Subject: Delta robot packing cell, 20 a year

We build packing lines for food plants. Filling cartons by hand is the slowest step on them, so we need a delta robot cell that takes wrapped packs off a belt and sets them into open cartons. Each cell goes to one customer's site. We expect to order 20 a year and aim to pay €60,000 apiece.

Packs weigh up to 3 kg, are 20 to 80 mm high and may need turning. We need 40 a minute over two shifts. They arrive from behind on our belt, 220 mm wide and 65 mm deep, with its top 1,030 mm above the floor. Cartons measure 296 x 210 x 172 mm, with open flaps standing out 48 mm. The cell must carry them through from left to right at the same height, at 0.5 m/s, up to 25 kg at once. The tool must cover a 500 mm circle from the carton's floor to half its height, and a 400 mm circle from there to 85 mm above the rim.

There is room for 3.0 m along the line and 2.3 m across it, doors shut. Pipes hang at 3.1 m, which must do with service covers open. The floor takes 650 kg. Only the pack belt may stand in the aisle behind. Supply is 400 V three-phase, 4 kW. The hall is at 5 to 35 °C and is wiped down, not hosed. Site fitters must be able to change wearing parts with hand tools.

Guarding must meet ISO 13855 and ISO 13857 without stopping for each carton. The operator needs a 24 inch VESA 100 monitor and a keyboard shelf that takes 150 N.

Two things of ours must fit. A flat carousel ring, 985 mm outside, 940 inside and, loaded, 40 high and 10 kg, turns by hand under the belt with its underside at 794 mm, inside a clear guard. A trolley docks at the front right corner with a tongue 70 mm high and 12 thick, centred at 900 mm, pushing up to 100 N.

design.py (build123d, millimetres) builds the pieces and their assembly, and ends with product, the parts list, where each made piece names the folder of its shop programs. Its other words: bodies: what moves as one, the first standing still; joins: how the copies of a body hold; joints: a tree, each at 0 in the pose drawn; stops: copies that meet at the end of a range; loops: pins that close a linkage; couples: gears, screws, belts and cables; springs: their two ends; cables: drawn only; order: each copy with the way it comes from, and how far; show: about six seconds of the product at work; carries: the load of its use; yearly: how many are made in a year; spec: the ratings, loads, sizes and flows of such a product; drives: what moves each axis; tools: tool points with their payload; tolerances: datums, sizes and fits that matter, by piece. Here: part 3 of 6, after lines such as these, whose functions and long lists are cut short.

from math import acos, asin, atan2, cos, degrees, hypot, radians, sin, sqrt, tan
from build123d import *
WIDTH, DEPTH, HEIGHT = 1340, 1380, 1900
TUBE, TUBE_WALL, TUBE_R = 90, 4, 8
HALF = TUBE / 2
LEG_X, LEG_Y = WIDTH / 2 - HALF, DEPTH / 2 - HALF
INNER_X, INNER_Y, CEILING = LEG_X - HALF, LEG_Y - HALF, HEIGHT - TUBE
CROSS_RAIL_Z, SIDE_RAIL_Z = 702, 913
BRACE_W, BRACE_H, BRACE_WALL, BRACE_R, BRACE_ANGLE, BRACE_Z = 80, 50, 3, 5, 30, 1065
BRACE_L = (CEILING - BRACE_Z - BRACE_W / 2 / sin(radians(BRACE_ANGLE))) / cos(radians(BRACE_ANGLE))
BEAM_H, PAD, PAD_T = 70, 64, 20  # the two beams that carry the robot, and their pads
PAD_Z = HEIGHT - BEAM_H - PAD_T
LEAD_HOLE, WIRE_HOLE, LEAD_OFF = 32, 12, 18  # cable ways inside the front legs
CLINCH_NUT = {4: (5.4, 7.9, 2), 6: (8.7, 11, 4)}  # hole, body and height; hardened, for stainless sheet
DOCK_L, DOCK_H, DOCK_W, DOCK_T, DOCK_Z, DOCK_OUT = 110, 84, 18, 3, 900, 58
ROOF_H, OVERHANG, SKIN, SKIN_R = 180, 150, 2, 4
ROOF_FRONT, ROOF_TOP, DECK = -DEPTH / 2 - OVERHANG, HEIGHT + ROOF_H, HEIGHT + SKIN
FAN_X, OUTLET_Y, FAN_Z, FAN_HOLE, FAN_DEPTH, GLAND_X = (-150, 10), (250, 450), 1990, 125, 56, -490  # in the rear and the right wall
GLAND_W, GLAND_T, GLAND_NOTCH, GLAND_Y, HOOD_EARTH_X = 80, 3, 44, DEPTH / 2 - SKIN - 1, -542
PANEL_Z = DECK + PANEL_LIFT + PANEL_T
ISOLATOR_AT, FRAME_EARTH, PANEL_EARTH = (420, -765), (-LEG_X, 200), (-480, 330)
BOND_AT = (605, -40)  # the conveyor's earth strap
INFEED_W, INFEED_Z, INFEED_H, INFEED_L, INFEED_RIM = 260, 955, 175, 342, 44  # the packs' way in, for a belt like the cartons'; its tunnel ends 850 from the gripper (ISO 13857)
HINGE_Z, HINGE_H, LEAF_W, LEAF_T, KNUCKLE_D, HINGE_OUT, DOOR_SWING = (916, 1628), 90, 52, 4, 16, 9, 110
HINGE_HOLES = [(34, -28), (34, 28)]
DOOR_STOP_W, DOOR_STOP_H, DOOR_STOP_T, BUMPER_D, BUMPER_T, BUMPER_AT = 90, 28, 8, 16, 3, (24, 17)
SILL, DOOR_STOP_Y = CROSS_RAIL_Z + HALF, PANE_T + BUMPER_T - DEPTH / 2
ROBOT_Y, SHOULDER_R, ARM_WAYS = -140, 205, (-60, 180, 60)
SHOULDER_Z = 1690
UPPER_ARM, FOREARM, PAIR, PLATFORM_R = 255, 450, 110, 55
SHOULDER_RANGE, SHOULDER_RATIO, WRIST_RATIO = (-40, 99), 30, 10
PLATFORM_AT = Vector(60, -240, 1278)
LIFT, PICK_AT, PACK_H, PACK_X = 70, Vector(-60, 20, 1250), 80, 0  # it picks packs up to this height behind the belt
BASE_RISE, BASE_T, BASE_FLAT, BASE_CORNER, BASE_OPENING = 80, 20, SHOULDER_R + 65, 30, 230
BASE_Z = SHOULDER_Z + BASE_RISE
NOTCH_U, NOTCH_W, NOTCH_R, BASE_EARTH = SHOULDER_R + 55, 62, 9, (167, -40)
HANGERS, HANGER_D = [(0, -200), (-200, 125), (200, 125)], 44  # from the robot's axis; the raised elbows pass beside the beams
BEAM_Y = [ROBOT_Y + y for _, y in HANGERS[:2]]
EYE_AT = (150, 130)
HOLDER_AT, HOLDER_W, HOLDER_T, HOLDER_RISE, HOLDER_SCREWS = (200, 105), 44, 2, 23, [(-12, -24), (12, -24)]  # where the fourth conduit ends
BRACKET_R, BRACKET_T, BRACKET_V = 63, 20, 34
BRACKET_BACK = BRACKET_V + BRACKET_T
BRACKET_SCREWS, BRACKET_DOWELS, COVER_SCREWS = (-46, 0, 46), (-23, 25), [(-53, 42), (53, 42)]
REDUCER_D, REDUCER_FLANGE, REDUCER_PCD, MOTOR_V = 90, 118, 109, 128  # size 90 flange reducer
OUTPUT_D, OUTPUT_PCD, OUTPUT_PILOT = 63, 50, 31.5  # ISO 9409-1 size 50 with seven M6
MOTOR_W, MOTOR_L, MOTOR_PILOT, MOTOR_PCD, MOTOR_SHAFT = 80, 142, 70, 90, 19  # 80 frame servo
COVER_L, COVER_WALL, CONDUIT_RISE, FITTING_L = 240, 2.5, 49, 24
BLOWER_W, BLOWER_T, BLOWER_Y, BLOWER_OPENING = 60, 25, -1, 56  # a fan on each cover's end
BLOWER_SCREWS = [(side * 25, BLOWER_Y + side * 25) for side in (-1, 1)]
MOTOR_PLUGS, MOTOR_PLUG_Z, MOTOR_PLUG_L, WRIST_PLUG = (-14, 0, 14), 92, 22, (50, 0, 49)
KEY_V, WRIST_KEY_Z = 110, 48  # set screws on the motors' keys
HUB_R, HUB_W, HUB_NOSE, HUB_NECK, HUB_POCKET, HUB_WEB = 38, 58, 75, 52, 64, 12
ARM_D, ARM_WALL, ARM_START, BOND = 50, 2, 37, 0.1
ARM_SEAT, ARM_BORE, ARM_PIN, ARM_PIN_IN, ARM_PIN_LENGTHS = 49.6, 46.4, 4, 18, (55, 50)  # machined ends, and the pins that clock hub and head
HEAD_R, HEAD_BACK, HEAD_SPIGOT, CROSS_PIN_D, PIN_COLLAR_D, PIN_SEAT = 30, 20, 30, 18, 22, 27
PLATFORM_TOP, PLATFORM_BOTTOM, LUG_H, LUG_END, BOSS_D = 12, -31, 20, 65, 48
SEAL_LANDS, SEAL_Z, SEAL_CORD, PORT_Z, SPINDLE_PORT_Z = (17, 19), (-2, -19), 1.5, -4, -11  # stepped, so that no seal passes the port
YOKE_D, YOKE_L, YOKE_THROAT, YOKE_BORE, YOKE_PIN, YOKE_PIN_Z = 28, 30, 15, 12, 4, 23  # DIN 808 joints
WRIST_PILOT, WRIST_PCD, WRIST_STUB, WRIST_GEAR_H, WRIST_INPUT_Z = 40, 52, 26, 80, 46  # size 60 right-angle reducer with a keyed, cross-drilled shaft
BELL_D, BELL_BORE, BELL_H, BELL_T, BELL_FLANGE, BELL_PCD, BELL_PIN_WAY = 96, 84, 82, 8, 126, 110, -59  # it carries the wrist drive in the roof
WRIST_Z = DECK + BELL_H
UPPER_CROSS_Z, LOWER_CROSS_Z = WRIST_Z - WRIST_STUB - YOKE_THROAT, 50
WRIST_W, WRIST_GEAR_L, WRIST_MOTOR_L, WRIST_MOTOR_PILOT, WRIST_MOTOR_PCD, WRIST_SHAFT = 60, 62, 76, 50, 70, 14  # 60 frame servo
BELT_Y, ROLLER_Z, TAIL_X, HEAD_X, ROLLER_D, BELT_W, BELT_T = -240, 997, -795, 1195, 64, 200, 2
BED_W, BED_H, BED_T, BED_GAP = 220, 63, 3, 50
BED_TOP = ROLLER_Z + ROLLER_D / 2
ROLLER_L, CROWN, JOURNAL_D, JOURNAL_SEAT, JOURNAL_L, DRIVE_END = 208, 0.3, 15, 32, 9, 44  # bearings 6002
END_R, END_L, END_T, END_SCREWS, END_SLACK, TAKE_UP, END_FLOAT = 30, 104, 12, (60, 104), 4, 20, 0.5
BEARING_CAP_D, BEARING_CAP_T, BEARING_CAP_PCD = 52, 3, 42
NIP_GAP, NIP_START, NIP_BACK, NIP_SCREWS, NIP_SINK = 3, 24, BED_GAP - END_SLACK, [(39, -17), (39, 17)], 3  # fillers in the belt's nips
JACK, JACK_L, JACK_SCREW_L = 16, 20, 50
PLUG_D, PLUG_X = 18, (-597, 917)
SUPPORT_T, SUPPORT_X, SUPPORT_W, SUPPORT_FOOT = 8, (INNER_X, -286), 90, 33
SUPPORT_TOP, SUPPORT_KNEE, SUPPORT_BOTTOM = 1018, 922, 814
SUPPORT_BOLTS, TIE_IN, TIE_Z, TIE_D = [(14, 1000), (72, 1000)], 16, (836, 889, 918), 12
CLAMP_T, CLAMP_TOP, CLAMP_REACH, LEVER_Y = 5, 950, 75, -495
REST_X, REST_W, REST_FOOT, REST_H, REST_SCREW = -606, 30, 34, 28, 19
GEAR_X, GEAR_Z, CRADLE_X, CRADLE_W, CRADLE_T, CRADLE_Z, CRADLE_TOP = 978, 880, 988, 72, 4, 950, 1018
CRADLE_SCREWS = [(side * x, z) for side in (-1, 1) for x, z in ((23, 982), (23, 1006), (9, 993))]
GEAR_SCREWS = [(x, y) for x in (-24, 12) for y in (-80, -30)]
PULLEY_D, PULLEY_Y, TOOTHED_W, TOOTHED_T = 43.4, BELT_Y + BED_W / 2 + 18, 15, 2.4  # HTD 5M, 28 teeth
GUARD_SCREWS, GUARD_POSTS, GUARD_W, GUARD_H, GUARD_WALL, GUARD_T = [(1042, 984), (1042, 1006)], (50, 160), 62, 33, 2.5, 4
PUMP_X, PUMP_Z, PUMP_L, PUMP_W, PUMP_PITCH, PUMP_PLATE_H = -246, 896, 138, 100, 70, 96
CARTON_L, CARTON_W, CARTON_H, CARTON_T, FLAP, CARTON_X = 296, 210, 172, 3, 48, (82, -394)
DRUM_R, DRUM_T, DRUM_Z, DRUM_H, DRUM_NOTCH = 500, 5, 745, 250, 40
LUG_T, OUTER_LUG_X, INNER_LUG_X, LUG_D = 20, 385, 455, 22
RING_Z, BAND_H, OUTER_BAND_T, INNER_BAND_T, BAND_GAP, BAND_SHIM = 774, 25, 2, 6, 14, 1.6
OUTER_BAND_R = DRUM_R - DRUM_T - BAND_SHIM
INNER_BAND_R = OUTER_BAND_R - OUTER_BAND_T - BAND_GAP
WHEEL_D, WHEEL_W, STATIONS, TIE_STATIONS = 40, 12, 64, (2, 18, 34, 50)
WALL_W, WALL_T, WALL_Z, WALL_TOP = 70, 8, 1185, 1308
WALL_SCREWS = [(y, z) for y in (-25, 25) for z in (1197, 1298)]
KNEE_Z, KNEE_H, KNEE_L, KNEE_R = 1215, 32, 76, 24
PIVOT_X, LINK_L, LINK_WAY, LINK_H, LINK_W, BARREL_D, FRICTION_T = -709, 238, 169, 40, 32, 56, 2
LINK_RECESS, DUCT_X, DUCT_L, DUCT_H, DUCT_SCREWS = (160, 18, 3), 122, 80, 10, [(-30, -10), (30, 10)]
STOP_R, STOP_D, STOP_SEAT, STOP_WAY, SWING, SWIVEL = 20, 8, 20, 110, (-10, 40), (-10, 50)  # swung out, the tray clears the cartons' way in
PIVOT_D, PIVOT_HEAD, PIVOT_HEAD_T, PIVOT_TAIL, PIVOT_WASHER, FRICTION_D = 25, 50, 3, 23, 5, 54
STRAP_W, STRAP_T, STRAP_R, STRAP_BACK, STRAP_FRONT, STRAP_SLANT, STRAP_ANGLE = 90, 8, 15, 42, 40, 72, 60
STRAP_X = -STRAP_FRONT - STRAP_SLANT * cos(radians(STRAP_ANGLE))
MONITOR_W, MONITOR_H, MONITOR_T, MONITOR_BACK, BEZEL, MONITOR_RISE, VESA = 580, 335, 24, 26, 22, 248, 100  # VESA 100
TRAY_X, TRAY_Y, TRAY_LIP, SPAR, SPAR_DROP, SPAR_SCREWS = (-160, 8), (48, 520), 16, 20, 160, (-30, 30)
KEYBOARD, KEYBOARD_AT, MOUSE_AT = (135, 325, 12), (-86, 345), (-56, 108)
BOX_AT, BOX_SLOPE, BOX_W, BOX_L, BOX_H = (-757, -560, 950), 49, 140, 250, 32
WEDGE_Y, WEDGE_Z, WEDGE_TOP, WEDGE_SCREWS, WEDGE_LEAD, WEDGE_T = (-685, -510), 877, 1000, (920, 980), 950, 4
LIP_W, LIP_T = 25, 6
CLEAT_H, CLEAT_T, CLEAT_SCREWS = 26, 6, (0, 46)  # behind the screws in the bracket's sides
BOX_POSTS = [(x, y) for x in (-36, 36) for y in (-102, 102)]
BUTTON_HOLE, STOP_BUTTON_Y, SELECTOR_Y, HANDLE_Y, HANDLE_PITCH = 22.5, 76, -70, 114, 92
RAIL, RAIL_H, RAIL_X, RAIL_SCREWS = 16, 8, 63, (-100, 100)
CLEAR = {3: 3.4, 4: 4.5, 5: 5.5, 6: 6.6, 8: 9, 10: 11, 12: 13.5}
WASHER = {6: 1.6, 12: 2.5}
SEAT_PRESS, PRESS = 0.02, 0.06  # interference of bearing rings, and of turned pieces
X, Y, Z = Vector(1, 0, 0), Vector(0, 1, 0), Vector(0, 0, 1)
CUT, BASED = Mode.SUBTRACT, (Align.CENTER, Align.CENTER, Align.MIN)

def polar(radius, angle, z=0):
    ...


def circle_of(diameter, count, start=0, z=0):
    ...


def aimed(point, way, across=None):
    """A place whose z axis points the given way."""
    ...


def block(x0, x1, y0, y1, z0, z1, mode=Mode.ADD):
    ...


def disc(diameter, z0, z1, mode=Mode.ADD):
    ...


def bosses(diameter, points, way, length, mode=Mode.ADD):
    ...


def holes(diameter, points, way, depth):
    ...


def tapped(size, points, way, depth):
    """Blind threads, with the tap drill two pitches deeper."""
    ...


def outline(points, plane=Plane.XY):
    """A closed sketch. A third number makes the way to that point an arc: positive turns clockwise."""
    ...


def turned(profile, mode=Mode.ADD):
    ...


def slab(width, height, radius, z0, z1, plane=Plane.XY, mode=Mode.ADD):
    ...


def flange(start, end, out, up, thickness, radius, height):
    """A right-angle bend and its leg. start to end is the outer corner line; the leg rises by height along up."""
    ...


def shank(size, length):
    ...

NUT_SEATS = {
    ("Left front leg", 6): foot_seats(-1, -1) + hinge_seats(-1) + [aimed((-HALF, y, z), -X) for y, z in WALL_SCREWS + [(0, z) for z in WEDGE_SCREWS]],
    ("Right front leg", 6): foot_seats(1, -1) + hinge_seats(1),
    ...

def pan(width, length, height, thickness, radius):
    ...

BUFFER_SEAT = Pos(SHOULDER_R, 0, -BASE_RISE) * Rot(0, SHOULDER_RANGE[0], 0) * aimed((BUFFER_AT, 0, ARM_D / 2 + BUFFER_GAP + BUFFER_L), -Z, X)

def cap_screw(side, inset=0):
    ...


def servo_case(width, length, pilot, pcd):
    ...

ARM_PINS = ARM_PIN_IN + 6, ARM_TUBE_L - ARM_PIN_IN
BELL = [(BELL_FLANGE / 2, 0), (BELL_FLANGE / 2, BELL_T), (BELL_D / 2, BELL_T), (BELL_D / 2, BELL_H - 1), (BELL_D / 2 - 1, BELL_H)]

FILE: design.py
BELL_INSIDE = [(WRIST_PILOT / 2 + 0.52, BELL_H), (WRIST_PILOT / 2 + 0.02, BELL_H - 0.5), (WRIST_PILOT / 2 + 0.02, BELL_H - BELL_T), (BELL_BORE / 2, BELL_H - BELL_T), (BELL_BORE / 2, 0)]


def make_wrist_bell():
    with BuildPart() as part:
        turned(BELL + BELL_INSIDE)
        holes(CLEAR[6], circle_of(BELL_PCD, 4, 45), Z, BELL_T)
        holes(CLEAR[5], circle_of(WRIST_PCD, 4, 45, BELL_H), -Z, BELL_T)
        holes(8, [polar(-BELL_D, BELL_PIN_WAY, UPPER_CROSS_Z + YOKE_PIN_Z - DECK)], polar(1, BELL_PIN_WAY), 2 * BELL_D)  # for the punch that drives the yoke's pin, and its dolly
    return part.part


WRIST_INPUT = Plane((0, 0, WRIST_INPUT_Z), X, Y)
WRIST_MOTOR_SCREWS = [WRIST_INPUT.from_local_coords(spot) for spot in circle_of(WRIST_MOTOR_PCD, 4, 45, WRIST_GEAR_L)]


def make_wrist_reducer_housing():
    """z is the output's axis; the motor lies toward y."""
    with BuildPart() as part:
        disc(WRIST_PILOT, -3, 0)
        slab(WRIST_W, WRIST_W, 6, 0, WRIST_GEAR_H)
        slab(WRIST_W, WRIST_W, 6, WRIST_W / 2, WRIST_GEAR_L, WRIST_INPUT)
        for bore, z0, z1 in ((17.06, -3, 14), (44, 14, WRIST_GEAR_H - 10)):
            disc(bore, z0, z1, CUT)
        for bore, depth in ((34, WRIST_GEAR_L), (WRIST_MOTOR_PILOT, 4)):
            holes(bore, [(0, WRIST_GEAR_L, WRIST_INPUT_Z)], -Y, depth)
        holes(5, circle_of(WRIST_PCD, 4, 45), Z, 12)
        holes(5, WRIST_MOTOR_SCREWS, -Y, 14)
        holes(8, [(0, WRIST_KEY_Z, WRIST_INPUT_Z)], X, WRIST_W)
    return part.part


def make_wrist_reducer_output():
    with BuildPart() as part:
        disc(WRIST_SHAFT, -WRIST_STUB, 0)
        block(0, 9, -2.5, 2.5, 1 - WRIST_STUB, -7)
        holes(YOKE_PIN, [(0, -YOKE_D, YOKE_PIN_Z - YOKE_THROAT - WRIST_STUB)], Y, 2 * YOKE_D)
        disc(17, -5, 14.05)
        disc(43, 14.05, WRIST_INPUT_Z - 4.5)
        disc(17, 14.05, WRIST_GEAR_H - 10.05)
    return part.part


def make_wrist_reducer_sun():
    with BuildPart() as part:
        disc(8, 11, 35)
        disc(30, 35, WRIST_GEAR_L - 5)
        disc(WRIST_SHAFT, 37, WRIST_GEAR_L, CUT)
        block(0, 9.3, -2.5, 2.5, 37, WRIST_GEAR_L, CUT)
        holes(5, [(9, 0, WRIST_KEY_Z)], X, WRIST_W)
    return part.part


def make_wrist_motor_housing():
    with BuildPart() as part:
        servo_case(WRIST_W, WRIST_MOTOR_L, WRIST_MOTOR_PILOT, WRIST_MOTOR_PCD)
        for bore, z0, z1 in ((17, -3, 1), (32, 1, 10), (48, 10, 46), (22, 46, 53), (44, 53, WRIST_MOTOR_L - 3)):
            disc(bore, z0, z1, CUT)
        block(WRIST_W / 2, WRIST_PLUG[0], -15, 15, WRIST_PLUG[2] - 15, WRIST_PLUG[2] + 15)  # keyed plug for power and encoder
    return part.part


def make_wrist_motor_rotor():
    with BuildPart() as part:
        for diameter, z0, z1 in ((WRIST_SHAFT, -24, 0), (15, 0, 10), (19, 10, 44), (27, 13, 43), (11, 44, 46), (8, 46, 70)):
            disc(diameter, z0, z1)
        block(0, 9, -2.5, 2.5, -22, -7)
    return part.part


# Conveyor: x and z as in the cell, y from the middle of the belt.

SIDE = BED_W / 2
SUPPORT_SPOTS = [(edge + way * x, z) for edge, way in zip(SUPPORT_X, (-1, 1)) for x, z in SUPPORT_BOLTS]
END_SPOTS = [(end + way * x, ROLLER_Z) for end, way in ((TAIL_X, 1), (HEAD_X, -1)) for x in END_SCREWS]
REST_Z, LUG_Z = SIDE_RAIL_Z + HALF, DRUM_Z + DRUM_H - LUG_T / 2
EYE_X, EYE_Z, EYE_BACK = (-350, 150), 1005, 20
EYE_SPOTS = [(x, EYE_Z - z) for x in EYE_X for z in (0, 20)]
BED_SPOTS = {side: SUPPORT_SPOTS + END_SPOTS + [(CRADLE_X + x, z) for x, z in CRADLE_SCREWS] + [(REST_X, REST_Z + REST_SCREW), (-lug, LUG_Z), (lug, LUG_Z)] + more
             for side, lug, more in ((-1, OUTER_LUG_X, []), (1, INNER_LUG_X, [(BOND_AT[0], ROLLER_Z)]))}


def make_conveyor_bed():
    x0, x1, r = TAIL_X + BED_GAP, HEAD_X - BED_GAP, 2 * BED_T + 1
    with BuildPart() as part:
        block(x0, x1, r - SIDE, SIDE - r, BED_TOP - BED_T, BED_TOP)
        for side, spots in BED_SPOTS.items():
            flange((x0, side * SIDE, BED_TOP), (x1, side * SIDE, BED_TOP), side * Y, -Z, BED_T, BED_T + 1, BED_H)
            holes(CLINCH_NUT[6][0], [(x, side * SIDE, z) for x, z in spots], -side * Y, BED_T)
        holes(PLUG_D - 4, [(x, -SIDE, ROLLER_Z + 2) for x in PLUG_X], Y, BED_T)
        holes(CLINCH_NUT[4][0], [(x, SIDE, z) for x, z in GUARD_SCREWS + EYE_SPOTS], -Y, BED_T)
    return part.part


def make_blanking_plug(diameter, wall):
    r = diameter / 2
    with BuildPart() as part:
        turned([(0, 0), (r - 3.2, 0), (r - 3.2, -wall - 3), (r - 2.4, -wall - 3), (r - 1.65, -wall - 0.6), (r - 1.65, -wall), (r - 2.05, -wall), (r - 2.05, 0), (r, 0), (r - 1, 1.5), (0, 1.5)])
    return part.part


def roller_profile(stub):
    """Crowned; stub is the length of the drive end."""
    r, j, end = ROLLER_D / 2, JOURNAL_D / 2, SIDE + JOURNAL_L
    half = [(r, ROLLER_L / 4), (r - CROWN, ROLLER_L / 2), (9.5, ROLLER_L / 2), (9.5, SIDE), (j, SIDE)]
    tip = [(j, end + 0.5), (j - 0.5, end + 1), (0, end + 1)]
    drive = [(j, end + 0.5), (7, end + 1), (7, SIDE + stub - 0.5), (6.5, SIDE + stub), (0, SIDE + stub)]
    return [(a, -z) for a, z in (half + tip)[::-1]] + half + (drive if stub else tip)


def make_tail_roller():
    with BuildPart() as part:
        turned(roller_profile(0))
    return part.part


def make_head_roller():
    with BuildPart() as part:
        turned(roller_profile(DRIVE_END))
        block(6, 8, -8, 8, SIDE + DRIVE_END - 12, SIDE + DRIVE_END, CUT)  # flat for the set screw
    return part.part


def make_end_plate(take_up=END_SLACK):
    """z = 0 lies on the bed. The slots let it slide in by END_SLACK, and out by take_up."""
    with BuildPart() as part:
        with BuildSketch():
            with Locations((END_L / 2, 0)):
                SlotCenterToCenter(END_L, 2 * END_R)
            with Locations(*[(x + (take_up - END_SLACK) / 2, 0) for x in END_SCREWS]):
                SlotCenterToCenter(take_up + END_SLACK, 7, mode=CUT)
            Circle(JOURNAL_SEAT / 2 - 2, mode=CUT)
        extrude(amount=END_T)
        disc(JOURNAL_SEAT - SEAT_PRESS, 0, JOURNAL_L + END_FLOAT, CUT)
        with Locations(*[(*spot, END_T) for spot in NIP_SCREWS]):
            CounterBoreHole(CLEAR[4] / 2, 4.5, NIP_SINK)
    return part.part


def make_tail_plate():
    with BuildPart() as part:
        add(make_end_plate(TAKE_UP))
        holes(3, circle_of(BEARING_CAP_PCD, 4, 45), Z, END_T)
    return part.part


def make_bearing_cap():
    with BuildPart() as part:
        disc(BEARING_CAP_D, 0, BEARING_CAP_T)
        holes(CLEAR[3], circle_of(BEARING_CAP_PCD, 4, 45), Z, BEARING_CAP_T)
    return part.part


def make_nip_guard():
    """z is the roller's axis."""
    half = ROLLER_D / 2 - NIP_GAP
    with BuildPart() as part:
        block(NIP_START, NIP_BACK, -half, half, -SIDE, SIDE)
        disc(ROLLER_D + 2 * NIP_GAP, -SIDE, SIDE, CUT)
        block(ROLLER_D / 2 + NIP_GAP + 3, NIP_BACK, 4 - half, half - 4, 16 - SIDE, SIDE - 16, CUT)
        for side in (-1, 1):
            holes(5, [(*spot, side * SIDE) for spot in NIP_SCREWS], -side * Z, 12)
    return part.part


def make_jack_block():
    with BuildPart() as part:
        Box(JACK, JACK, JACK_L, align=BASED)
        holes(6, [(0, 0, 0)], Z, JACK_L)
    return part.part


def endless(length, diameter, thickness, z0, z1):
    with BuildPart() as part:
        with BuildSketch(Plane.XY.offset(z0)):
            with Locations((length / 2, 0)):
                SlotCenterToCenter(length, diameter + 2 * thickness)
                SlotCenterToCenter(length, diameter, mode=CUT)
        extrude(amount=z1 - z0)
    return part.part


def make_belt():
    return endless(HEAD_X - TAIL_X, ROLLER_D, BELT_T, -BELT_W / 2, BELT_W / 2)


def make_support_plate():
    """x runs from the upright edge; y is the height above the floor."""
    with BuildPart() as part:
        with BuildSketch() as side:
            Polygon((0, SUPPORT_BOTTOM), (SUPPORT_FOOT, SUPPORT_BOTTOM), (SUPPORT_W, SUPPORT_KNEE), (SUPPORT_W, SUPPORT_TOP), (0, SUPPORT_TOP), align=None)
            fillet(side.vertices(), 6)
        extrude(amount=SUPPORT_T)
        holes(CLEAR[6], SUPPORT_BOLTS + [(TIE_IN, z) for z in TIE_Z], Z, SUPPORT_T)
    return part.part


def make_tie_rod():
    with BuildPart() as part:
        disc(TIE_D, -SIDE, SIDE)
        for side in (-1, 1):
            tapped(6, [(0, 0, side * SIDE)], -side * Z, 12)
    return part.part


def make_clamp_angle():
    """It hooks under the right rail; the origin is its outer corner."""
    with BuildPart() as part:
        flange((0, -SIDE, 0), (0, SIDE, 0), -X, Z, CLAMP_T, TUBE_R, CLAMP_TOP - SIDE_RAIL_Z + HALF + CLAMP_T)
        block(TUBE_R + CLAMP_T, CLAMP_REACH, -SIDE, SIDE, 0, CLAMP_T)
        block(28, CLAMP_REACH, LEVER_Y - BELT_Y - 24, 0, 0, CLAMP_T)
        with BuildSketch():
            with Locations((HALF + CLAMP_T, LEVER_Y - BELT_Y), (HALF + CLAMP_T, 70)):
                SlotCenterToCenter(16, CLEAR[8], rotation=90)
        extrude(amount=CLAMP_T, mode=CUT)
    return part.part


def make_clamp_lever():
    with BuildPart() as part:
        turned(shank(8, 20) + [(9, 0), (9, 12), (6, 15), (6, 64), (0, 64)])
        extrude(outline([(-8, 56), (8, 56), (8, 66), (2, 72, -6), (-58, 72), (-66, 64), (-66, 56), (-56, 56), (-52, 62), (-12, 62)], Plane.XZ), 7, both=True)
    return part.part


def make_rest_angle():
    with BuildPart() as part:
        flange((-REST_W / 2, 0, 0), (REST_W / 2, 0, 0), -Y, Z, 3, 4, REST_H)
        block(-REST_W / 2, REST_W / 2, 7, REST_FOOT, 0, 3)
        holes(7.5, [(0, 0, REST_SCREW)], Y, 3)
        holes(7.5, [(0, REST_SCREW + 3, 0)], Z, 3)
    return part.part


def make_drive_cradle():
    x, y = CRADLE_W / 2, SIDE + CRADLE_T
    with BuildPart() as part:
        block(-x, x, 9 - y, y - 9, CRADLE_Z, CRADLE_Z + CRADLE_T)
        for side in (-1, 1):
            flange((-x, side * y, CRADLE_Z), (x, side * y, CRADLE_Z), side * Y, Z, CRADLE_T, 5, CRADLE_TOP - CRADLE_Z)
            holes(7.5, [(u, side * y, z) for u, z in CRADLE_SCREWS], -side * Y, CRADLE_T)
        holes(CLEAR[6], [(*spot, CRADLE_Z) for spot in GEAR_SCREWS], Z, CRADLE_T)
    return part.part


def make_gearbox():
    """The origin lies on the output's axis."""
    top = CRADLE_Z - GEAR_Z
    with BuildPart() as part:
        slab(78, 92, 10, 18, 98, Plane.XZ)
        slab(62, 66, 10, 98, 126, Plane.XZ)
        fillet(part.faces().sort_by(Axis.Y)[0].edges(), 5)
        block(-30, 38, -94, -18, 40, top)
        bosses(44, [(0, -18, 0)], Y, SIDE + 28)
        holes(14.1, [(0, -60, 0)], Y, 2 * SIDE)
        holes(6, [(CRADLE_X - GEAR_X + x, y, top) for x, y in GEAR_SCREWS], -Z, 14)
    return part.part


def make_belt_motor():
    with BuildPart() as part:
        disc(56, 0, 18)
        slab(82, 82, 14, 18, 44)
        slab(74, 74, 16, 44, 175)
        with Locations(*[Rot(0, 0, way) * Pos(37, y, 50) for way in range(0, 360, 90) for y in (-16, 0, 16)]):
            Box(5, 4, 120, align=BASED, mode=CUT)
        disc(60, 175, 205)
        block(37, 52, -14, 14, 130, 165)
    return part.part


def make_gearbox_shaft():
    with BuildPart() as part:
        disc(14, -59.95, SIDE + DRIVE_END)
        block(6, 8, -8, 8, SIDE + DRIVE_END - 12, SIDE + DRIVE_END, CUT)
    return part.part


def make_pulley():
    r = PULLEY_D / 2  # pulleys and belt without their teeth
    with BuildPart() as part:
        turned([(7, 0), (r + 3, 0), (r + 3, 1), (r, 1), (r, TOOTHED_W + 2), (r + 3, TOOTHED_W + 2), (r + 3, TOOTHED_W + 3), (15, TOOTHED_W + 3), (15, 26), (7, 26)])
        holes(5, [(0, 0, 22)], X, 16)
    return part.part


DRIVE_SPAN = hypot(HEAD_X - GEAR_X, ROLLER_Z - GEAR_Z)
DRIVE_SLOPE = degrees(atan2(ROLLER_Z - GEAR_Z, HEAD_X - GEAR_X))


def make_toothed_belt():
    return endless(DRIVE_SPAN, PULLEY_D, TOOTHED_T, 1.5, 1.5 + TOOTHED_W)


def on_guard(x, z):
    """A place on the bed's side, seen from the gearbox's shaft with x toward the head roller."""
    return Vector(x - GEAR_X, GEAR_Z - z).rotate(Axis.Z, DRIVE_SLOPE)


def make_guard_plate():
    """It shuts the guard's back, so that no finger reaches the pulleys."""
    with BuildPart() as part:
        with BuildSketch():
            with Locations((DRIVE_SPAN / 2, 0)):
                SlotCenterToCenter(DRIVE_SPAN, GUARD_W)
            with Locations(on_guard(GUARD_SCREWS[0][0], 968)):
                RectangleRounded(36, 100, 6, rotation=DRIVE_SLOPE)
            for diameter, spots in ((20, [(0, 0), (DRIVE_SPAN, 0)]), (16, [on_guard(*END_SPOTS[2])]), (CLEAR[5], [on_guard(*spot) for spot in GUARD_SCREWS]), (4, [(x, 0) for x in GUARD_POSTS])):
                with Locations(*spots):
                    Circle(diameter / 2, mode=CUT)
        extrude(amount=GUARD_T)
    return part.part


def make_belt_guard():
    with BuildPart() as part:
        for wall, mode in ((0, Mode.ADD), (GUARD_WALL, CUT)):
            with BuildSketch():
                with Locations((DRIVE_SPAN / 2, 0)):
                    SlotCenterToCenter(DRIVE_SPAN, GUARD_W - 2 * wall)
            extrude(amount=GUARD_H - wall, mode=mode)
        bosses(16, [(x, 0) for x in GUARD_POSTS], Z, GUARD_H)
        holes(CLEAR[4], [(x, 0) for x in GUARD_POSTS], Z, GUARD_H)
        holes(11, [(x, 0, 4) for x in GUARD_POSTS], Z, GUARD_H)
    return part.part


def make_photo_eye():
    with BuildPart() as part:
        extrude(outline([(0, -28), (3, -28), (3, 12), (EYE_BACK + 3, 32), (EYE_BACK + 3, 50), (EYE_BACK, 50), (EYE_BACK, 33), (0, 13)], Plane.YZ), 8, both=True)
        block(-8, 8, EYE_BACK, EYE_BACK + 24, 40, 74)
        holes(CLEAR[4], [(0, 0, 0), (0, 0, -20)], Y, 3)
        holes(8, [(0, EYE_BACK, 52), (0, EYE_BACK, 63)], Y, 1)
    return part.part


def make_pump_plate():
    x, z, reach = 3, PUMP_PLATE_H / 2, PUMP_X + 3 - SUPPORT_X[1]
    with BuildPart() as part:
        block(0, x, 7 - SIDE, SIDE - 7, -z, z)
        for side in (-1, 1):
            flange((x, side * SIDE, -z), (x, side * SIDE, z), side * Y, -X, 3, 4, reach)
            holes(CLINCH_NUT[6][0], [(x - reach + TIE_IN, side * SIDE, level - PUMP_Z) for level in TIE_Z[1:]], -side * Y, 3)
        holes(CLEAR[6], [(0, a * PUMP_PITCH / 2, b * PUMP_PITCH / 2) for a in (-1, 1) for b in (-1, 1)], X, 3)
    return part.part


def make_vacuum_pump():
    with BuildPart() as part:
        slab(PUMP_W, PUMP_W, 12, 0, 34)
        slab(PUMP_W - 16, PUMP_W - 8, 14, 34, PUMP_L)
        with Locations((0, 0, 80)):
            with GridLocations(1, 11, 1, 7):
                Box(PUMP_W, 4, 84)
        holes(6, [(a * PUMP_PITCH / 2, b * PUMP_PITCH / 2) for a in (-1, 1) for b in (-1, 1)], Z, 12)
    return part.part


def make_carton():
    x, y = CARTON_L / 2, CARTON_W / 2
    with BuildPart() as part:
        block(-x, x, -y, y, 0, CARTON_H)
        block(-x - FLAP, x + FLAP, CARTON_T - y, y - CARTON_T, CARTON_H - CARTON_T, CARTON_H)
        block(CARTON_T - x, x - CARTON_T, -y - FLAP, y + FLAP, CARTON_H - CARTON_T, CARTON_H)
        block(CARTON_T - x, x - CARTON_T, CARTON_T - y, y - CARTON_T, CARTON_T, CARTON_H, CUT)
    return part.part


# Drum and roller ring: each half spans 0 to 180 degrees. Both stand still

STATION_WAYS = [360 * (k + 0.5) / STATIONS for k in range(STATIONS)]
TIE_WAYS = [STATION_WAYS[k] for k in TIE_STATIONS]
PORT_WAYS = [degrees(asin((-BELT_Y - SIDE - 1) / DRUM_R)), degrees(asin((SIDE - BELT_Y + 1) / (DRUM_R - DRUM_T)))]
LEAD_WAY = degrees(asin(-BELT_Y / DRUM_R))
INFEED_WAYS = [degrees(acos((PICK_AT.X + side * INFEED_W / 2) / (DRUM_R - DRUM_T))) for side in (1, -1)]


def half_hoop(outside, thickness, z0, z1, start=0, angle=180, mode=Mode.ADD):
    revolve(outline([(outside - thickness, z0), (outside, z0), (outside, z1), (outside - thickness, z1)], Plane((0, 0, 0), polar(1, start), polar(1, start - 90))), Axis.Z, angle, mode=mode)


def radial_holes(diameter, ways, z):
    with Locations(*[aimed(polar(DRUM_R + 5, way, z), -polar(1, way)) for way in ways if way < 180]):
        Cylinder(diameter / 2, 50, align=BASED, mode=CUT)


def make_drum_half(front):
    with BuildPart() as part:
        half_hoop(DRUM_R, DRUM_T, 0, DRUM_H)
        radial_holes(8, TIE_WAYS, RING_Z - DRUM_Z)
        if front:
            radial_holes(LEAD_HOLE + 6, [LEAD_WAY], SIDE_RAIL_Z - DRUM_Z)
        for start, end in [PORT_WAYS, [180 - way for way in PORT_WAYS[::-1]]] if front else [INFEED_WAYS]:
            half_hoop(DRUM_R + 1, DRUM_T + 2, DRUM_H - DRUM_NOTCH, DRUM_H + 1, start, end - start, CUT)
    return part.part


def make_outer_lug():
    y = BELT_Y - SIDE
    with BuildPart() as part:
        block(OUTER_LUG_X - 48, OUTER_LUG_X + 12, y - LUG_D, y, -LUG_T / 2, LUG_T / 2)
        disc(2 * DRUM_R, -LUG_T, LUG_T, CUT)
        holes(7.5, [(OUTER_LUG_X, y, 0)], -Y, LUG_D)
    return part.part


def make_inner_lug():
    y = BELT_Y + SIDE
    with BuildPart() as part:
        block(INNER_LUG_X - 12, DRUM_R, y, y + LUG_D, -LUG_T / 2, LUG_T / 2)
        disc(2 * (DRUM_R - DRUM_T), -LUG_T, LUG_T, Mode.INTERSECT)
        holes(7.5, [(INNER_LUG_X, y, 0)], Y, LUG_D)
    return part.part


def make_outer_band():
    with BuildPart() as part:
        half_hoop(OUTER_BAND_R, OUTER_BAND_T, -BAND_H / 2, BAND_H / 2)
        radial_holes(8, TIE_WAYS, 0)
    return part.part


def make_inner_band():
    with BuildPart() as part:
        half_hoop(INNER_BAND_R, INNER_BAND_T, -BAND_H / 2, BAND_H / 2)
        radial_holes(6, STATION_WAYS, 0)
    return part.part


def make_ring_roller():
    r = WHEEL_D / 2  # the wheel turns on its stud, but is drawn as one with it
    with BuildPart() as part:
        turned(shank(6, INNER_BAND_T) + [(5, 0), (5, 1.5), (r - 1, 1.5), (r, 2.5), (r, WHEEL_W + 0.5), (r - 1, WHEEL_W + 1.5), (r - 4, WHEEL_W + 1.5), (r - 5, WHEEL_W - 1), (8, WHEEL_W - 1), (7, WHEEL_W + 1.5), (0, WHEEL_W + 1.5)])
    return part.part


# Operator station

WALL_X = -WIDTH / 2 - PIVOT_X


def stop_slot(limits, way, z0, z1):
    """The arc in which a stop pin at that angle runs while the piece turns between the limits."""
    with BuildSketch(Plane.XY.offset(z0)) as sketch:
        with BuildLine(mode=Mode.PRIVATE) as path:
            CenterArc((0, 0), STOP_R, way - limits[1] + 1.4, limits[1] - limits[0] - 2.8)
        SlotArc(path.edge(), STOP_D + 1)
    extrude(sketch.sketch, z1 - z0, mode=CUT)


def make_wall_bracket():
    """The pivot is the z axis; z is the height above the floor."""
    with BuildPart() as part:
        slab(WALL_W, WALL_TOP - WALL_Z, 5, WALL_X - WALL_T, WALL_X, Plane((0, 0, (WALL_TOP + WALL_Z) / 2), Y, X))
        slab(BARREL_D, KNEE_H, 5, WALL_X - KNEE_L, WALL_X, Plane((0, 0, KNEE_Z + KNEE_H / 2), Y, X))
        for side in (-1, 1):
            nose, edge = WALL_X - KNEE_L, side * BARREL_D / 2
            extrude(outline([(nose, edge), (nose, edge - side * KNEE_R), (nose + KNEE_R, edge, side * KNEE_R)], Plane.XY.offset(KNEE_Z)), KNEE_H, dir=Z, mode=CUT)
        holes(CLEAR[6], [(WALL_X, y, z) for y, z in WALL_SCREWS], -X, WALL_T)
        holes(PIVOT_D, [(0, 0, KNEE_Z)], Z, KNEE_H)
        holes(STOP_D, [polar(STOP_R, LINK_WAY, KNEE_Z)], Z, KNEE_H)
    return part.part


def make_swing_link():
    with BuildPart() as part:
        with BuildSketch() as plan:
            with Locations((0, 0), (LINK_L, 0)):
                Circle(BARREL_D / 2)
            Rectangle(LINK_L, LINK_W, align=(Align.MIN, Align.CENTER))
            fillet(plan.vertices().filter_by(lambda v: abs(abs(v.Y) - LINK_W / 2) < 0.01), 12)
        extrude(amount=LINK_H)
        holes(PIVOT_D, [(0, 0), (LINK_L, 0)], Z, LINK_H)
        holes(STOP_D, [Vector(LINK_L, 0, LINK_H) + polar(STOP_R, STOP_WAY - LINK_WAY)], -Z, STOP_SEAT)
        stop_slot(SWING, 0, 0, 7)
        slab(*LINK_RECESS[:2], 6, -LINK_RECESS[2], 0, Plane((LINK_L / 2, 0, LINK_H)), CUT)
        tapped(4, [(DUCT_X + x, y) for x, y in DUCT_SCREWS], Z, 9)
    return part.part


def make_lead_cover():
    """It holds the monitor's lead under the link."""
    with BuildPart() as part:
        slab(DUCT_L, LINK_W - 2, 4, -DUCT_H, 0)
        block(-DUCT_L, DUCT_L, -4.5, 4.5, 2.5 - DUCT_H, 0, CUT)
        holes(CLEAR[4], DUCT_SCREWS, -Z, DUCT_H)
    return part.part


SWING_GRIP, SWIVEL_GRIP = KNEE_H + LINK_H + 2 * FRICTION_T, STRAP_T + LINK_H + 2 * FRICTION_T


def pivot_profile(grip):
    """The shank ends 1 short of the grip, so that the nut squeezes the friction discs."""
    r, end, tip = PIVOT_D / 2 - 0.03, 1 - grip, 1 - grip - PIVOT_TAIL
    return [(0, tip), (4.8, tip), (6, tip + 1.2), (6, end), (r - 0.8, end), (r, end + 0.8), (r, 0), (PIVOT_HEAD / 2, 0), (PIVOT_HEAD / 2, PIVOT_HEAD_T), (0, PIVOT_HEAD_T)]


def make_pivot_pin(grip):
    with BuildPart() as part:
        turned(pivot_profile(grip))
    return part.part


def make_friction_disc():
    with BuildPart() as part:
        disc(FRICTION_D, 0, FRICTION_T)
        Hole(PIVOT_D / 2 + 0.25)
        holes(STOP_D + 0.5, [(STOP_R, 0)], Z, FRICTION_T)
    return part.part


def make_monitor_strap():
    """The swivel is the z axis. Sizes run along the face that lies on the friction disc."""
    slant_end = (STRAP_X, -STRAP_SLANT * sin(radians(STRAP_ANGLE)))
    lean = STRAP_T * tan(radians(STRAP_ANGLE / 2)), STRAP_T * tan(radians(45 - STRAP_ANGLE / 2))
    top = MONITOR_RISE
    inside = [(STRAP_BACK, STRAP_T), (-STRAP_FRONT, 0), slant_end]
    outside = [(STRAP_BACK + STRAP_T, 0), (-STRAP_FRONT - lean[0], STRAP_T), (STRAP_X - STRAP_T, slant_end[1] + lean[1])]
    with BuildPart() as part:
        with BuildSketch(Plane.XZ) as side:
            Polygon((STRAP_BACK, top), inside[0], *outside[1:], (STRAP_X - STRAP_T, -SPAR_DROP), (STRAP_X, -SPAR_DROP), inside[2], inside[1], outside[0], (STRAP_BACK + STRAP_T, top), align=None)
            for corners, radius in ((inside, STRAP_R), (outside, STRAP_R + STRAP_T)):
                fillet([side.vertices().sort_by_distance((*corner, 0))[0] for corner in corners], radius)
        extrude(amount=STRAP_W / 2, both=True)
        slab(VESA + 20, VESA + 20, 8, STRAP_BACK, STRAP_BACK + STRAP_T, Plane((0, 0, top), Y, X))
        extrude(outline([(-STRAP_W / 2, -SPAR_DROP), (0, -SPAR_DROP - STRAP_W / 2, -STRAP_W / 2), (STRAP_W / 2, -SPAR_DROP, -STRAP_W / 2)], Plane.YZ.offset(STRAP_X - STRAP_T)), STRAP_T)
        holes(5.5, [(STRAP_BACK, a * VESA / 2, top + b * VESA / 2) for a in (-1, 1) for b in (-1, 1)], X, STRAP_T)
        holes(CLEAR[8], [(STRAP_X, y, -SPAR_DROP) for y in SPAR_SCREWS], -X, STRAP_T)
        holes(PIVOT_D, [(0, 0, 0)], Z, STRAP_T)
        stop_slot(SWIVEL, STOP_WAY, 0, STRAP_T)
    return part.part


def make_monitor_case():
    """z = 0 is the VESA face."""
    with BuildPart() as part:
        slab(MONITOR_W / 2, MONITOR_H * 0.6, 20, 0, MONITOR_BACK)
        slab(MONITOR_W, MONITOR_H, 4, MONITOR_BACK, MONITOR_BACK + MONITOR_T)
        slab(MONITOR_W - 2 * BEZEL, MONITOR_H - 2 * BEZEL, 1, MONITOR_BACK + MONITOR_T - 5, MONITOR_BACK + MONITOR_T, mode=CUT)
        holes(4, [(a * VESA / 2, b * VESA / 2) for a in (-1, 1) for b in (-1, 1)], Z, 10)
    return part.part


def make_monitor_screen():
    with BuildPart() as part:
        slab(MONITOR_W - 2 * BEZEL, MONITOR_H - 2 * BEZEL, 1, MONITOR_BACK + MONITOR_T - 5, MONITOR_BACK + MONITOR_T - 2)
    return part.part


def make_tray_spar():
    with BuildPart() as part:
        block(0, SPAR, -STRAP_W / 2, TRAY_Y[1] - 40, -SPAR / 2, SPAR / 2)
        holes(8, [(0, y, 0) for y in SPAR_SCREWS], X, SPAR)
    return part.part


def make_keyboard_tray():
    with BuildPart() as part:
        block(TRAY_X[0] + 4, TRAY_X[1] - 4, *TRAY_Y, 0, 2)
        for x, out, lip in ((TRAY_X[0], -X, 11), (TRAY_X[1], X, TRAY_LIP)):
            flange((x, TRAY_Y[0], 0), (x, TRAY_Y[1], 0), out, Z, 2, 2, lip)
    return part.part


def make_keyboard():
    width, length, height = KEYBOARD
    with BuildPart() as part:
        slab(width, length, 6, 0, height)
        with Locations((0, 0, height)):
            with GridLocations(19, 19, 6, 16):
                Box(16, 16, 4, align=BASED)
    return part.part


def make_mouse():
    with BuildPart() as part:
        slab(100, 60, 28, 0, 32)
        fillet(part.faces().sort_by(Axis.Z)[-1].edges(), 22)
    return part.part


BOX_WAY, BOX_FACE = X.rotate(Axis.Y, -BOX_SLOPE), Z.rotate(Axis.Y, -BOX_SLOPE)
BOX = Plane(BOX_AT, BOX_WAY, BOX_FACE)
LIP_L = WEDGE_Y[1] - WEDGE_Y[0] - 2 * WEDGE_T


def slope_x(z):
    return BOX_AT[0] + (z - BOX_AT[2]) / tan(radians(BOX_SLOPE))


def cleat_spots(y):
    return [BOX.from_local_coords((x, y - BOX_AT[1], -CLEAT_H / 2)) for x in CLEAT_SCREWS]


def make_box_cleat():
    with BuildPart() as part:
        block(CLEAT_SCREWS[0] - CLEAT_H / 2, CLEAT_SCREWS[1] + CLEAT_H / 2, -CLEAT_H, 0, 0, CLEAT_T)
        holes(5, [(x, -CLEAT_H / 2) for x in CLEAT_SCREWS], Z, CLEAT_T)
    return part.part


def make_bracket_lip():
    with BuildPart() as part:
        Box(LIP_W, LIP_L, LIP_T)
    return part.part


def make_box_bracket():
    """Drawn where it stands on the leg."""
    x = -WIDTH / 2
    slope = [(slope_x(z), z) for z in (WEDGE_TOP, WEDGE_Z + LIP_T)]
    with BuildPart() as part:
        block(x - WEDGE_T, x, WEDGE_Y[0] + 2 * WEDGE_T, WEDGE_Y[1] - 2 * WEDGE_T, WEDGE_Z, WEDGE_TOP)
        for y, out in zip(WEDGE_Y, (-Y, Y)):
            flange((x, y, WEDGE_Z), (x, y, WEDGE_TOP), out, -X, WEDGE_T, WEDGE_T, 10)
            extrude(outline([(x - 10, WEDGE_Z), (x - 10, WEDGE_TOP), *slope, (slope[1][0], WEDGE_Z)], Plane.XZ.offset(-y)), WEDGE_T, dir=-out)
            holes(CLEAR[5], cleat_spots(y), -out, WEDGE_T)
        holes(CLEAR[6], [(x, -LEG_Y, z) for z in WEDGE_SCREWS], -X, WEDGE_T)
        holes(WIRE_HOLE, [(x, -LEG_Y, WEDGE_LEAD)], -X, WEDGE_T)
    return part.part


def box_spot(z):
    """Where a level line from the leg at that height meets the floor of the button box."""
    return (z - BOX_AT[2]) / sin(radians(BOX_SLOPE)), -LEG_Y - BOX_AT[1]


def make_button_box():
    with BuildPart() as part:
        pan(BOX_W, BOX_L, BOX_H, 2, 2)
        with BuildSketch():
            with Locations(box_spot(WEDGE_LEAD)):
                SlotOverall(108, 16)  # for the leads
        extrude(amount=2, mode=CUT)
    return part.part


def make_box_post():
    with BuildPart() as part:
        disc(10, 0, BOX_H - 2)
        tapped(5, [(0, 0, BOX_H - 2)], -Z, 12)
    return part.part

def make_button_panel():
    with BuildPart() as part:
        slab(BOX_W + 4, BOX_L + 4, 4, 0, 3)
        holes(CLEAR[5], BOX_POSTS, Z, 3)
        holes(BUTTON_HOLE, [(0, STOP_BUTTON_Y), (0, SELECTOR_Y)], Z, 3)
        holes(CLEAR[4], [(a * HANDLE_PITCH / 2, b * HANDLE_Y) for a in (-1, 1) for b in (-1, 1)] + [(a * RAIL_X, y) for a in (-1, 1) for y in RAIL_SCREWS], Z, 3)
    return part.part


def make_edge_rail():
    with BuildPart() as part:
        Box(RAIL, BOX_L + 4, RAIL_H, align=BASED)
        holes(4, [(0, y) for y in RAIL_SCREWS], Z, RAIL_H)
    return part.part


def make_box_handle():
    x = HANDLE_PITCH / 2
    with BuildPart() as part:
        extrude(outline([(-x - 5, 0), (5 - x, 0), (5 - x, 12), (x - 5, 12), (x - 5, 0), (x + 5, 0), (x + 5, 12), (x - 1, 18, -6), (1 - x, 18), (-x - 5, 12, -6)], Plane.XZ), 6, both=True)
        holes(4, [(-x, 0), (x, 0)], Z, 9)
    return part.part


def make_stop_button():
    # It latches when pushed; head and stem are drawn as one, without their stroke
    with BuildPart() as part:
        turned([(0, -10), (11, -10), (11, 22), (19, 22), (20, 24), (20, 32), (14, 38, -6), (0, 38)])
    return part.part


def make_stop_collar():
    with BuildPart() as part:
        turned([(11, 0), (28, 0), (28, 2), (18, 3), (16, 22), (11, 22)])
    return part.part


# Where each copy stands, what it moves with, what joins it, and how it goes in

PLACES, BODIES, JOINS, JOINTS, LOOPS, COUPLES, STOPS, SPRINGS = {}, {"frame": []}, [], [], [], [], [], []
HERE = Location()


def xyz(v):
    return [round(c, 5) for c in Vector(v)]


def place(piece, places, body="frame"):
    names = []
    for where in places if isinstance(places, list) else [places]:
        PLACES.setdefault(piece, []).append(where)
        names.append(f"{piece}-{len(PLACES[piece])}")
    BODIES.setdefault(body, []).extend(names)
    return names


def fit(piece, points, way, on=HERE, body="frame"):
    """Copies at points of another piece, with their z (a screw's head) pointing that way."""
    return place(piece, [on * aimed(p, way) for p in points], body)


def axis_of(copy):
    piece, _, number = copy.rpartition("-")
    return Plane(PLACES[piece][int(number) - 1]).z_dir


def point_on(where, *point):
    return (where * Pos(*point)).position


def join(kind, first, second):
    """Pairwise, or many to one."""
    JOINS.extend([a, b, kind] for a, b in zip(first, second * len(first) if len(second) == 1 else second))


def put(copies, way=None, travel=80):
    return [{"put": copies, **({"from": xyz(way), "travel": travel} if way else {})}]


def drive_in(copies, travel=70, sense=1):
    """Each along its own axis."""
    ways = {}
    for copy in copies:
        ways.setdefault(tuple(xyz(axis_of(copy) * sense)), []).append(copy)
    return [step for way, names in ways.items() for step in put(names, way, travel)]


def washered(piece, size, places, travel=70, body="frame"):
    """Screws or nuts, each on a washer."""
    return drive_in(place(f"Washer M{size}", places, body), travel) + drive_in(place(piece, [where * Pos(0, 0, WASHER[size]) for where in places], body), travel)


def grommets(piece, points, out, wall, travel=130):
    copies = fit(piece, points, out)
    join("press", copies, [wall])
    return drive_in(copies, travel)


def clinched(size, points, way, sheet, on=HERE, body="frame"):
    nuts = fit(f"Clinch nut M{size}", points, way, on, body)
    join("press", nuts, sheet)
    return drive_in(nuts, 20)


def earthed(screw, places, body="frame"):
    return drive_in(place("Earth lug", places, body), 20) + drive_in(place(screw, [where * Pos(0, 0, 1) for where in places], body), 30)


def group(name, steps, way=None, travel=80, path=None):
    return [{"group": name, "steps": steps}, {"put": ["@" + name], "path": [xyz(p) for p in path]} if path else put(["@" + name], way, travel)[0]]


def joint(name, on, moves, at, axis, kind="hinge", **words):
    JOINTS.append({"name": name, "type": kind, "on": on, "moves": moves, "at": xyz(at), "axis": xyz(axis), **words})


def stop(name, at, first, second):
    STOPS.append({"joint": name, "at": at, "between": [first[0], second[0]]})


def hang_hinge(hinge, screw, thickness, body):
    """Its door leaf is bolted through a sheet of that thickness."""
    steps = put(place("Hinge frame leaf", hinge) + place("Hinge door leaf", hinge, body), -Plane(hinge).y_dir) + drive_in(fit(screw, [(-x, HINGE_OUT - LEAF_T, z) for x, z in HINGE_HOLES], -Y, hinge, body))
    return steps + washered("Lock nut M6", 6, [hinge * aimed((-x, HINGE_OUT + thickness, z), Y) for x, z in HINGE_HOLES], body=body)


def fix_hinges(hinges):
    return drive_in([name for hinge in hinges for name in fit("Button screw M6x16", [(x, HINGE_OUT - LEAF_T, z) for x, z in HINGE_HOLES], -Y, hinge)])


def build_frame():
    corners = [(-1, -1), (1, -1), (1, 1), (-1, 1)]
    feet = place("Foot plate", [Pos(a * LEG_X, b * LEG_Y) * Rot(0, 0, 90 * k) for k, (a, b) in enumerate(corners)])
    # The left rear leg is turned, so that its rivet nuts face outward.
    legs = [place(name, Pos(a * LEG_X, b * LEG_Y) * Rot(0, 0, 90 * (a < 0 < b)))[0] for name, (a, b) in zip(("Left front leg", "Right front leg", "Rear leg", "Rear leg"), corners)]
    join("weld", feet, legs)
    ferrules = [grommets("Edge ferrule", [(side * LEG_X, -INNER_Y, SIDE_RAIL_Z)], Y, leg) for side, leg in zip((-1, 1), legs)]
    rails, tops, later = [], [], []
    for k, name in enumerate(("Front", "Right", "Rear", "Left")):
        out, inner = (LEG_X, INNER_Y) if k % 2 else (LEG_Y, INNER_X)
        face = Rot(0, 0, 90 * k) * Pos(0, -out)
        ends = [legs[k], legs[(k + 1) % 4]]
        rail = place(f"{name} rail", face * Pos(0, 0, SIDE_RAIL_Z if k % 2 else CROSS_RAIL_Z))
        top = place(f"{name} top rail", face * Pos(0, 0, HEIGHT - HALF))
        root = Pos(-inner, 0, CEILING - BRACE_L * cos(radians(BRACE_ANGLE))) * Rot(0, BRACE_ANGLE, 0)
        braces = place("Brace", [face * root, face * Rot(0, 0, 180) * root])
        for first, second in ((ends, rail), (ends, top), (braces, ends), (braces, top)):
            join("weld", first, second)
        rails += rail
        later += put(top, Z, 120) + put(braces, -Plane(face).y_dir, 120)
        tops += top
    join("weld", tops, tops[1:] + tops[:1])
    beams = place("Robot beam", [Pos(0, y, HEIGHT - BEAM_H / 2) for y in BEAM_Y])
    under = place("Mounting pad", [Pos(x, ROBOT_Y + y, PAD_Z) for x, y in HANGERS])
    bridge = place("Wrist plate", Pos(0, ROBOT_Y, HEIGHT - PAD_T))
    stops = place("Door stop", [aimed((0, DOOR_STOP_Y + DOOR_STOP_T, SILL), -Y, X), aimed((0, DOOR_STOP_Y, CEILING), Y, X)])
    for first, second in ((beams, tops[1:2]), (beams, tops[3:]), (under, beams + beams[1:]), (beams, bridge), (stops, rails[:1] + tops[:1])):
        join("weld", first, second)
    dock = place("Docking bracket", aimed((WIDTH / 2, -DEPTH / 2 - DOCK_OUT, DOCK_Z), X, Y))
    join("weld", dock, legs[1:2])
    steps = put(legs[1:2]) + grommets("Edge ferrule", [(INNER_X, -LEG_Y, CROSS_RAIL_Z)], -X, legs[1]) + put(rails[:1], -X) + put(legs[:1], -X)
    steps += ferrules[0] + ferrules[1] + put(rails[1::2], Y) + put(legs[2:], Y) + put(rails[2:3], Y, 120)
    steps += put(feet, -Z, 30) + put(dock, X) + later + put(beams, Z, 120) + put(under, -Z) + put(bridge, Z) + put(stops, -Y)
    for (tube, size), seats in NUT_SEATS.items():
        for number, where in enumerate(PLACES[tube], 1):
            nuts = place(f"Rivet nut M{size}", [where * seat for seat in seats])
            join("crimp", nuts, [f"{tube}-{number}"])
            steps += drive_in(nuts, 25)
    return steps + earthed("Earth screw", [RAIL_LUG])


def arm_pose(way, platform=PLATFORM_AT):
    """The shoulder's angle below level that puts the platform there."""
    reach = Vector(platform) - Vector(0, ROBOT_Y, SHOULDER_Z) + polar(PLATFORM_R - SHOULDER_R, way)
    out, down = reach.dot(polar(1, way)), -reach.Z
    return degrees(atan2(down, out) - acos((UPPER_ARM ** 2 + reach.length ** 2 - FOREARM ** 2) / (2 * UPPER_ARM * hypot(out, down))))


def shoulders(platform):
    return {f"shoulder {k + 1}": round(arm_pose(way, platform) - arm_pose(way), 1) for k, way in enumerate(ARM_WAYS)}


ARM_POSE = [arm_pose(way) for way in ARM_WAYS]
SPOKES = [Pos(0, ROBOT_Y, BASE_Z) * Rot(0, 0, way) for way in ARM_WAYS]
DRIVES = [spoke * Pos(SHOULDER_R, 0, -BASE_RISE) * aimed((0, 0, 0), Y, -X) for spoke in SPOKES]
COVERS = [drive * Pos(0, 0, BRACKET_BACK) for drive in DRIVES]
ARMS = [drive * Rot(0, 0, 180 + angle) for drive, angle in zip(DRIVES, ARM_POSE)]
HOLDER = SPOKES[1] * Pos(*HOLDER_AT, BASE_T)
ROBOT_LUG, FRAME_LUG, PANEL_LUG = SPOKES[1] * Pos(*BASE_EARTH, BASE_T) * Rot(0, 0, 90), Pos(*FRAME_EARTH, DECK), Pos(*PANEL_EARTH, PANEL_Z)
HOOD_LUG, RAIL_LUG, BED_LUG = aimed((HOOD_EARTH_X, DEPTH / 2 - SKIN, FAN_Z), -Y, -Z), Pos(*BOND_AT, REST_Z), aimed((BOND_AT[0], BELT_Y + SIDE, ROLLER_Z), Y, X)


def conduit_fittings(thread, points, out, wall, on=HERE, reach=100):
    fitting, nut = {25: ("Conduit fitting", "Gland nut"), 32: ("Motor conduit fitting", "Motor conduit nut")}[thread]
    seats = [on * aimed(p, out, X) for p in points]
    return drive_in(place(fitting, seats), 120) + drive_in(place(nut, [seat * aimed((0, 0, -wall), -Z, X) for seat in seats]), reach)


def build_shoulder(k):
    drive, arm, link, rotor = DRIVES[k], ARMS[k], f"upper arm {k + 1}", f"rotor {k + 1}"
    back, along, motor = Plane(drive).z_dir, Plane(arm).x_dir, drive * Pos(0, 0, MOTOR_V)
    bracket = place("Drive bracket", drive * Pos(0, 0, BRACKET_V))
    dowels = fit("Dowel 6x20", [(u, BASE_RISE - 11, BRACKET_V + BRACKET_T / 2) for u in BRACKET_DOWELS], Y, drive)
    output, sun = place("Reducer output", arm, link), place("Reducer sun", drive, rotor)
    reducer = [place(name, drive)[0] for name in ("Reducer housing", "Reducer output bearing", "Reducer lip seal")] + output + sun
    shaft = place("Motor rotor", motor, rotor)
    servo = [place(name, motor)[0] for name in ("Motor housing", "Motor stator", "Motor front bearing", "Motor rear bearing", "Motor brake", "Motor encoder")] + shaft
    cover = place("Drive cover", COVERS[k])
    inserts = fit("Insert M4", [(*spot, BRACKET_BACK) for spot in COVER_SCREWS], -Z, drive) + [fit("Insert M4", cap_screw(side, COVER_WALL), side * X, COVERS[k])[0] for side in (-1, 1)]
    join("press", dowels, bracket)
    join("press", inserts, cover)  # melted in
    steps = (put(bracket) + drive_in(dowels) + put(reducer, back) + drive_in(fit("Cap screw M5x20, thread lock", circle_of(REDUCER_PCD, 8, 22.5, BRACKET_BACK + 8), Z, drive), 90)
             + put(servo, back) + drive_in(fit("Cap screw M5x20, thread lock", circle_of(MOTOR_PCD, 4, 45, 10), Z, motor), 160) + drive_in(fit("Set screw M5x6, thread lock", [(18, 0, KEY_V)], X, drive, rotor))
             + group(f"cover {k + 1}", put(cover) + drive_in(inserts), back, COVER_L) + drive_in(fit("Button screw M4x30", [(*spot, BRACKET_V) for spot in COVER_SCREWS], -Z, drive)))
    steps = group(f"drive {k + 1}", steps, -Z, 160) + drive_in(fit("Cap screw M10x40", [(u, BASE_RISE + BASE_T, BRACKET_V + BRACKET_T / 2) for u in BRACKET_SCREWS], Y, drive))

    hub, tube = place("Arm hub", arm, link), place("Arm tube", arm * aimed((ARM_START, 0, 0), X, Z), link)
    head, pin = place("Elbow head", arm * aimed((UPPER_ARM, 0, 0), X, Z), link), place("Elbow pin", arm * Pos(UPPER_ARM, 0, 0), link)
    # All ball studs go in with thread lock.
    studs = place("Ball stud", [arm * aimed((UPPER_ARM, 0, side * PAIR / 2), side * Z) for side in (-1, 1)], link)
    lock = fit("Button screw M6x22, thread lock", [(UPPER_ARM, -22 - (CROSS_PIN_D + PRESS) / 2, 0)], -Y, arm, link)
    pattern = circle_of(OUTPUT_PCD, 8, 0, HUB_W / 2 - HUB_WEB)
    dowel = fit("Dowel 6x20", [pattern[0] + Z * 2], Z, arm, link)
    clocking = [fit(piece, [(ARM_START + x, 0, -length / 2)], Z, arm, link)[0] for piece, x, length in zip(("Hub pin", "Head pin"), ARM_PINS, ARM_PIN_LENGTHS)]
    join("glue", hub + head, tube)
    join("press", pin + dowel + clocking, head + hub + hub + head)
    steps += group(f"arm {k + 1}", put(head) + put(pin, -back) + drive_in(lock + studs) + put(tube, -along) + put(hub, -along) + put(dowel + clocking, back), path=[-back * 15, -Z * 150])
    steps += drive_in(fit("Cap screw M6x20, thread lock", pattern[1:], -Z, arm, link)) + drive_in(fit("Hub cap", [(0, 0, -HUB_W / 2)], -Z, arm, link), 20)
    steps += drive_in(fit("Cap screw M5x60, thread lock", [(0, 0, -HUB_W / 2 - 3)], -Z, arm, link))
    # Not every mix of the three angles is used: the controller's safety part works out the gripper's place from all three, and stops the drives when it leaves the workspace.
    joint(f"shoulder {k + 1}", "frame", link, drive.position, back, range=[round(end - ARM_POSE[k], 1) for end in SHOULDER_RANGE])
    joint(f"shoulder {k + 1} rotor", "frame", rotor, motor.position, back)
    COUPLES.append({"follows": f"shoulder {k + 1} rotor", "drive": f"shoulder {k + 1}", "ratio": SHOULDER_RATIO, "between": sun + output, "unit": True})
    return steps


def plug_motor(k):
    """The ready-made leads come down their conduit, plugs first, and through the cap, which then shuts the cover."""
    back, tail = Plane(COVERS[k]).z_dir, COVERS[k] * Pos(0, 0, COVER_L)
    plugs = place("Motor plug", [DRIVES[k] * Pos(x, CONDUIT_RISE, MOTOR_V + MOTOR_PLUG_Z) for x in MOTOR_PLUGS])
    cap, inserts = place("Cover cap", COVERS[k]), fit("Insert M4", BLOWER_SCREWS, Z, tail)
    join("snap", plugs, [f"Motor housing-{k + 1}"])
    join("press", inserts, cap)
    steps = put(cap) + drive_in(inserts) + conduit_fittings(32, [(0, CONDUIT_RISE)], Z, COVER_WALL, tail) + put(place("Motor fan", tail * Pos(0, BLOWER_Y)), back)
    steps += drive_in(fit("Button screw M4x30", [(*spot, BLOWER_T) for spot in BLOWER_SCREWS], Z, tail))
    return put(plugs, back, 40) + group(f"cap {k + 1}", steps, back, 80) + drive_in([fit("Button screw M4x8", cap_screw(side), side * X, COVERS[k])[0] for side in (-1, 1)], 30)


def build_robot_base():
    steps = put(place("Base plate", SPOKES[0])) + drive_in(place("Eye bolt", [spoke * Pos(*EYE_AT, BASE_T) for spoke in SPOKES]))
    steps += drive_in(place("Arm buffer", [spoke * BUFFER_SEAT for spoke in SPOKES]))
    steps += [step for k in range(3) for step in build_shoulder(k)]
    spots = [Pos(x, ROBOT_Y + y, BASE_Z) for x, y in HANGERS]
    steps += put(place("Conduit holder", HOLDER), Z) + drive_in(fit("Button screw M5x12", [(*spot, HOLDER_T) for spot in HOLDER_SCREWS], Z, HOLDER))
    steps += conduit_fittings(25, [(0, 0, HOLDER_RISE)], Y, HOLDER_T, HOLDER, 12)
    steps += earthed("Earth screw", [ROBOT_LUG]) + put(place("Hanger", [spot * Pos(0, 0, BASE_T) for spot in spots]), Z)
    return group("robot base", steps, -Z, 400) + washered("Cap screw M12x60", 12, [spot * Rot(180, 0, 0) for spot in spots], 180)


PLATFORM = Pos(PLATFORM_AT) * Rot(0, 0, ARM_WAYS[2])
FITTING = PLATFORM * aimed((LUG_END, 0, PORT_Z), X, Z)
UPPER_CROSS, LOWER_CROSS = Vector(0, ROBOT_Y, UPPER_CROSS_Z), PLATFORM_AT + Z * LOWER_CROSS_Z
SHAFT_WAY, SHAFT_L = (UPPER_CROSS - LOWER_CROSS).normalized(), (UPPER_CROSS - LOWER_CROSS).length
LEVEL_PIN = Z.cross(SHAFT_WAY).normalized()
TILTED_PIN = SHAFT_WAY.cross(LEVEL_PIN)
TOOL = aimed(PLATFORM_AT, Z, LEVEL_PIN)
WRIST = Pos(0, ROBOT_Y, WRIST_Z)
WRIST_MOTOR = WRIST * WRIST_INPUT.offset(WRIST_GEAR_L).location
TOP_YOKE, BAR_YOKE = aimed(UPPER_CROSS, Z, LEVEL_PIN), aimed(UPPER_CROSS, -SHAFT_WAY, TILTED_PIN)
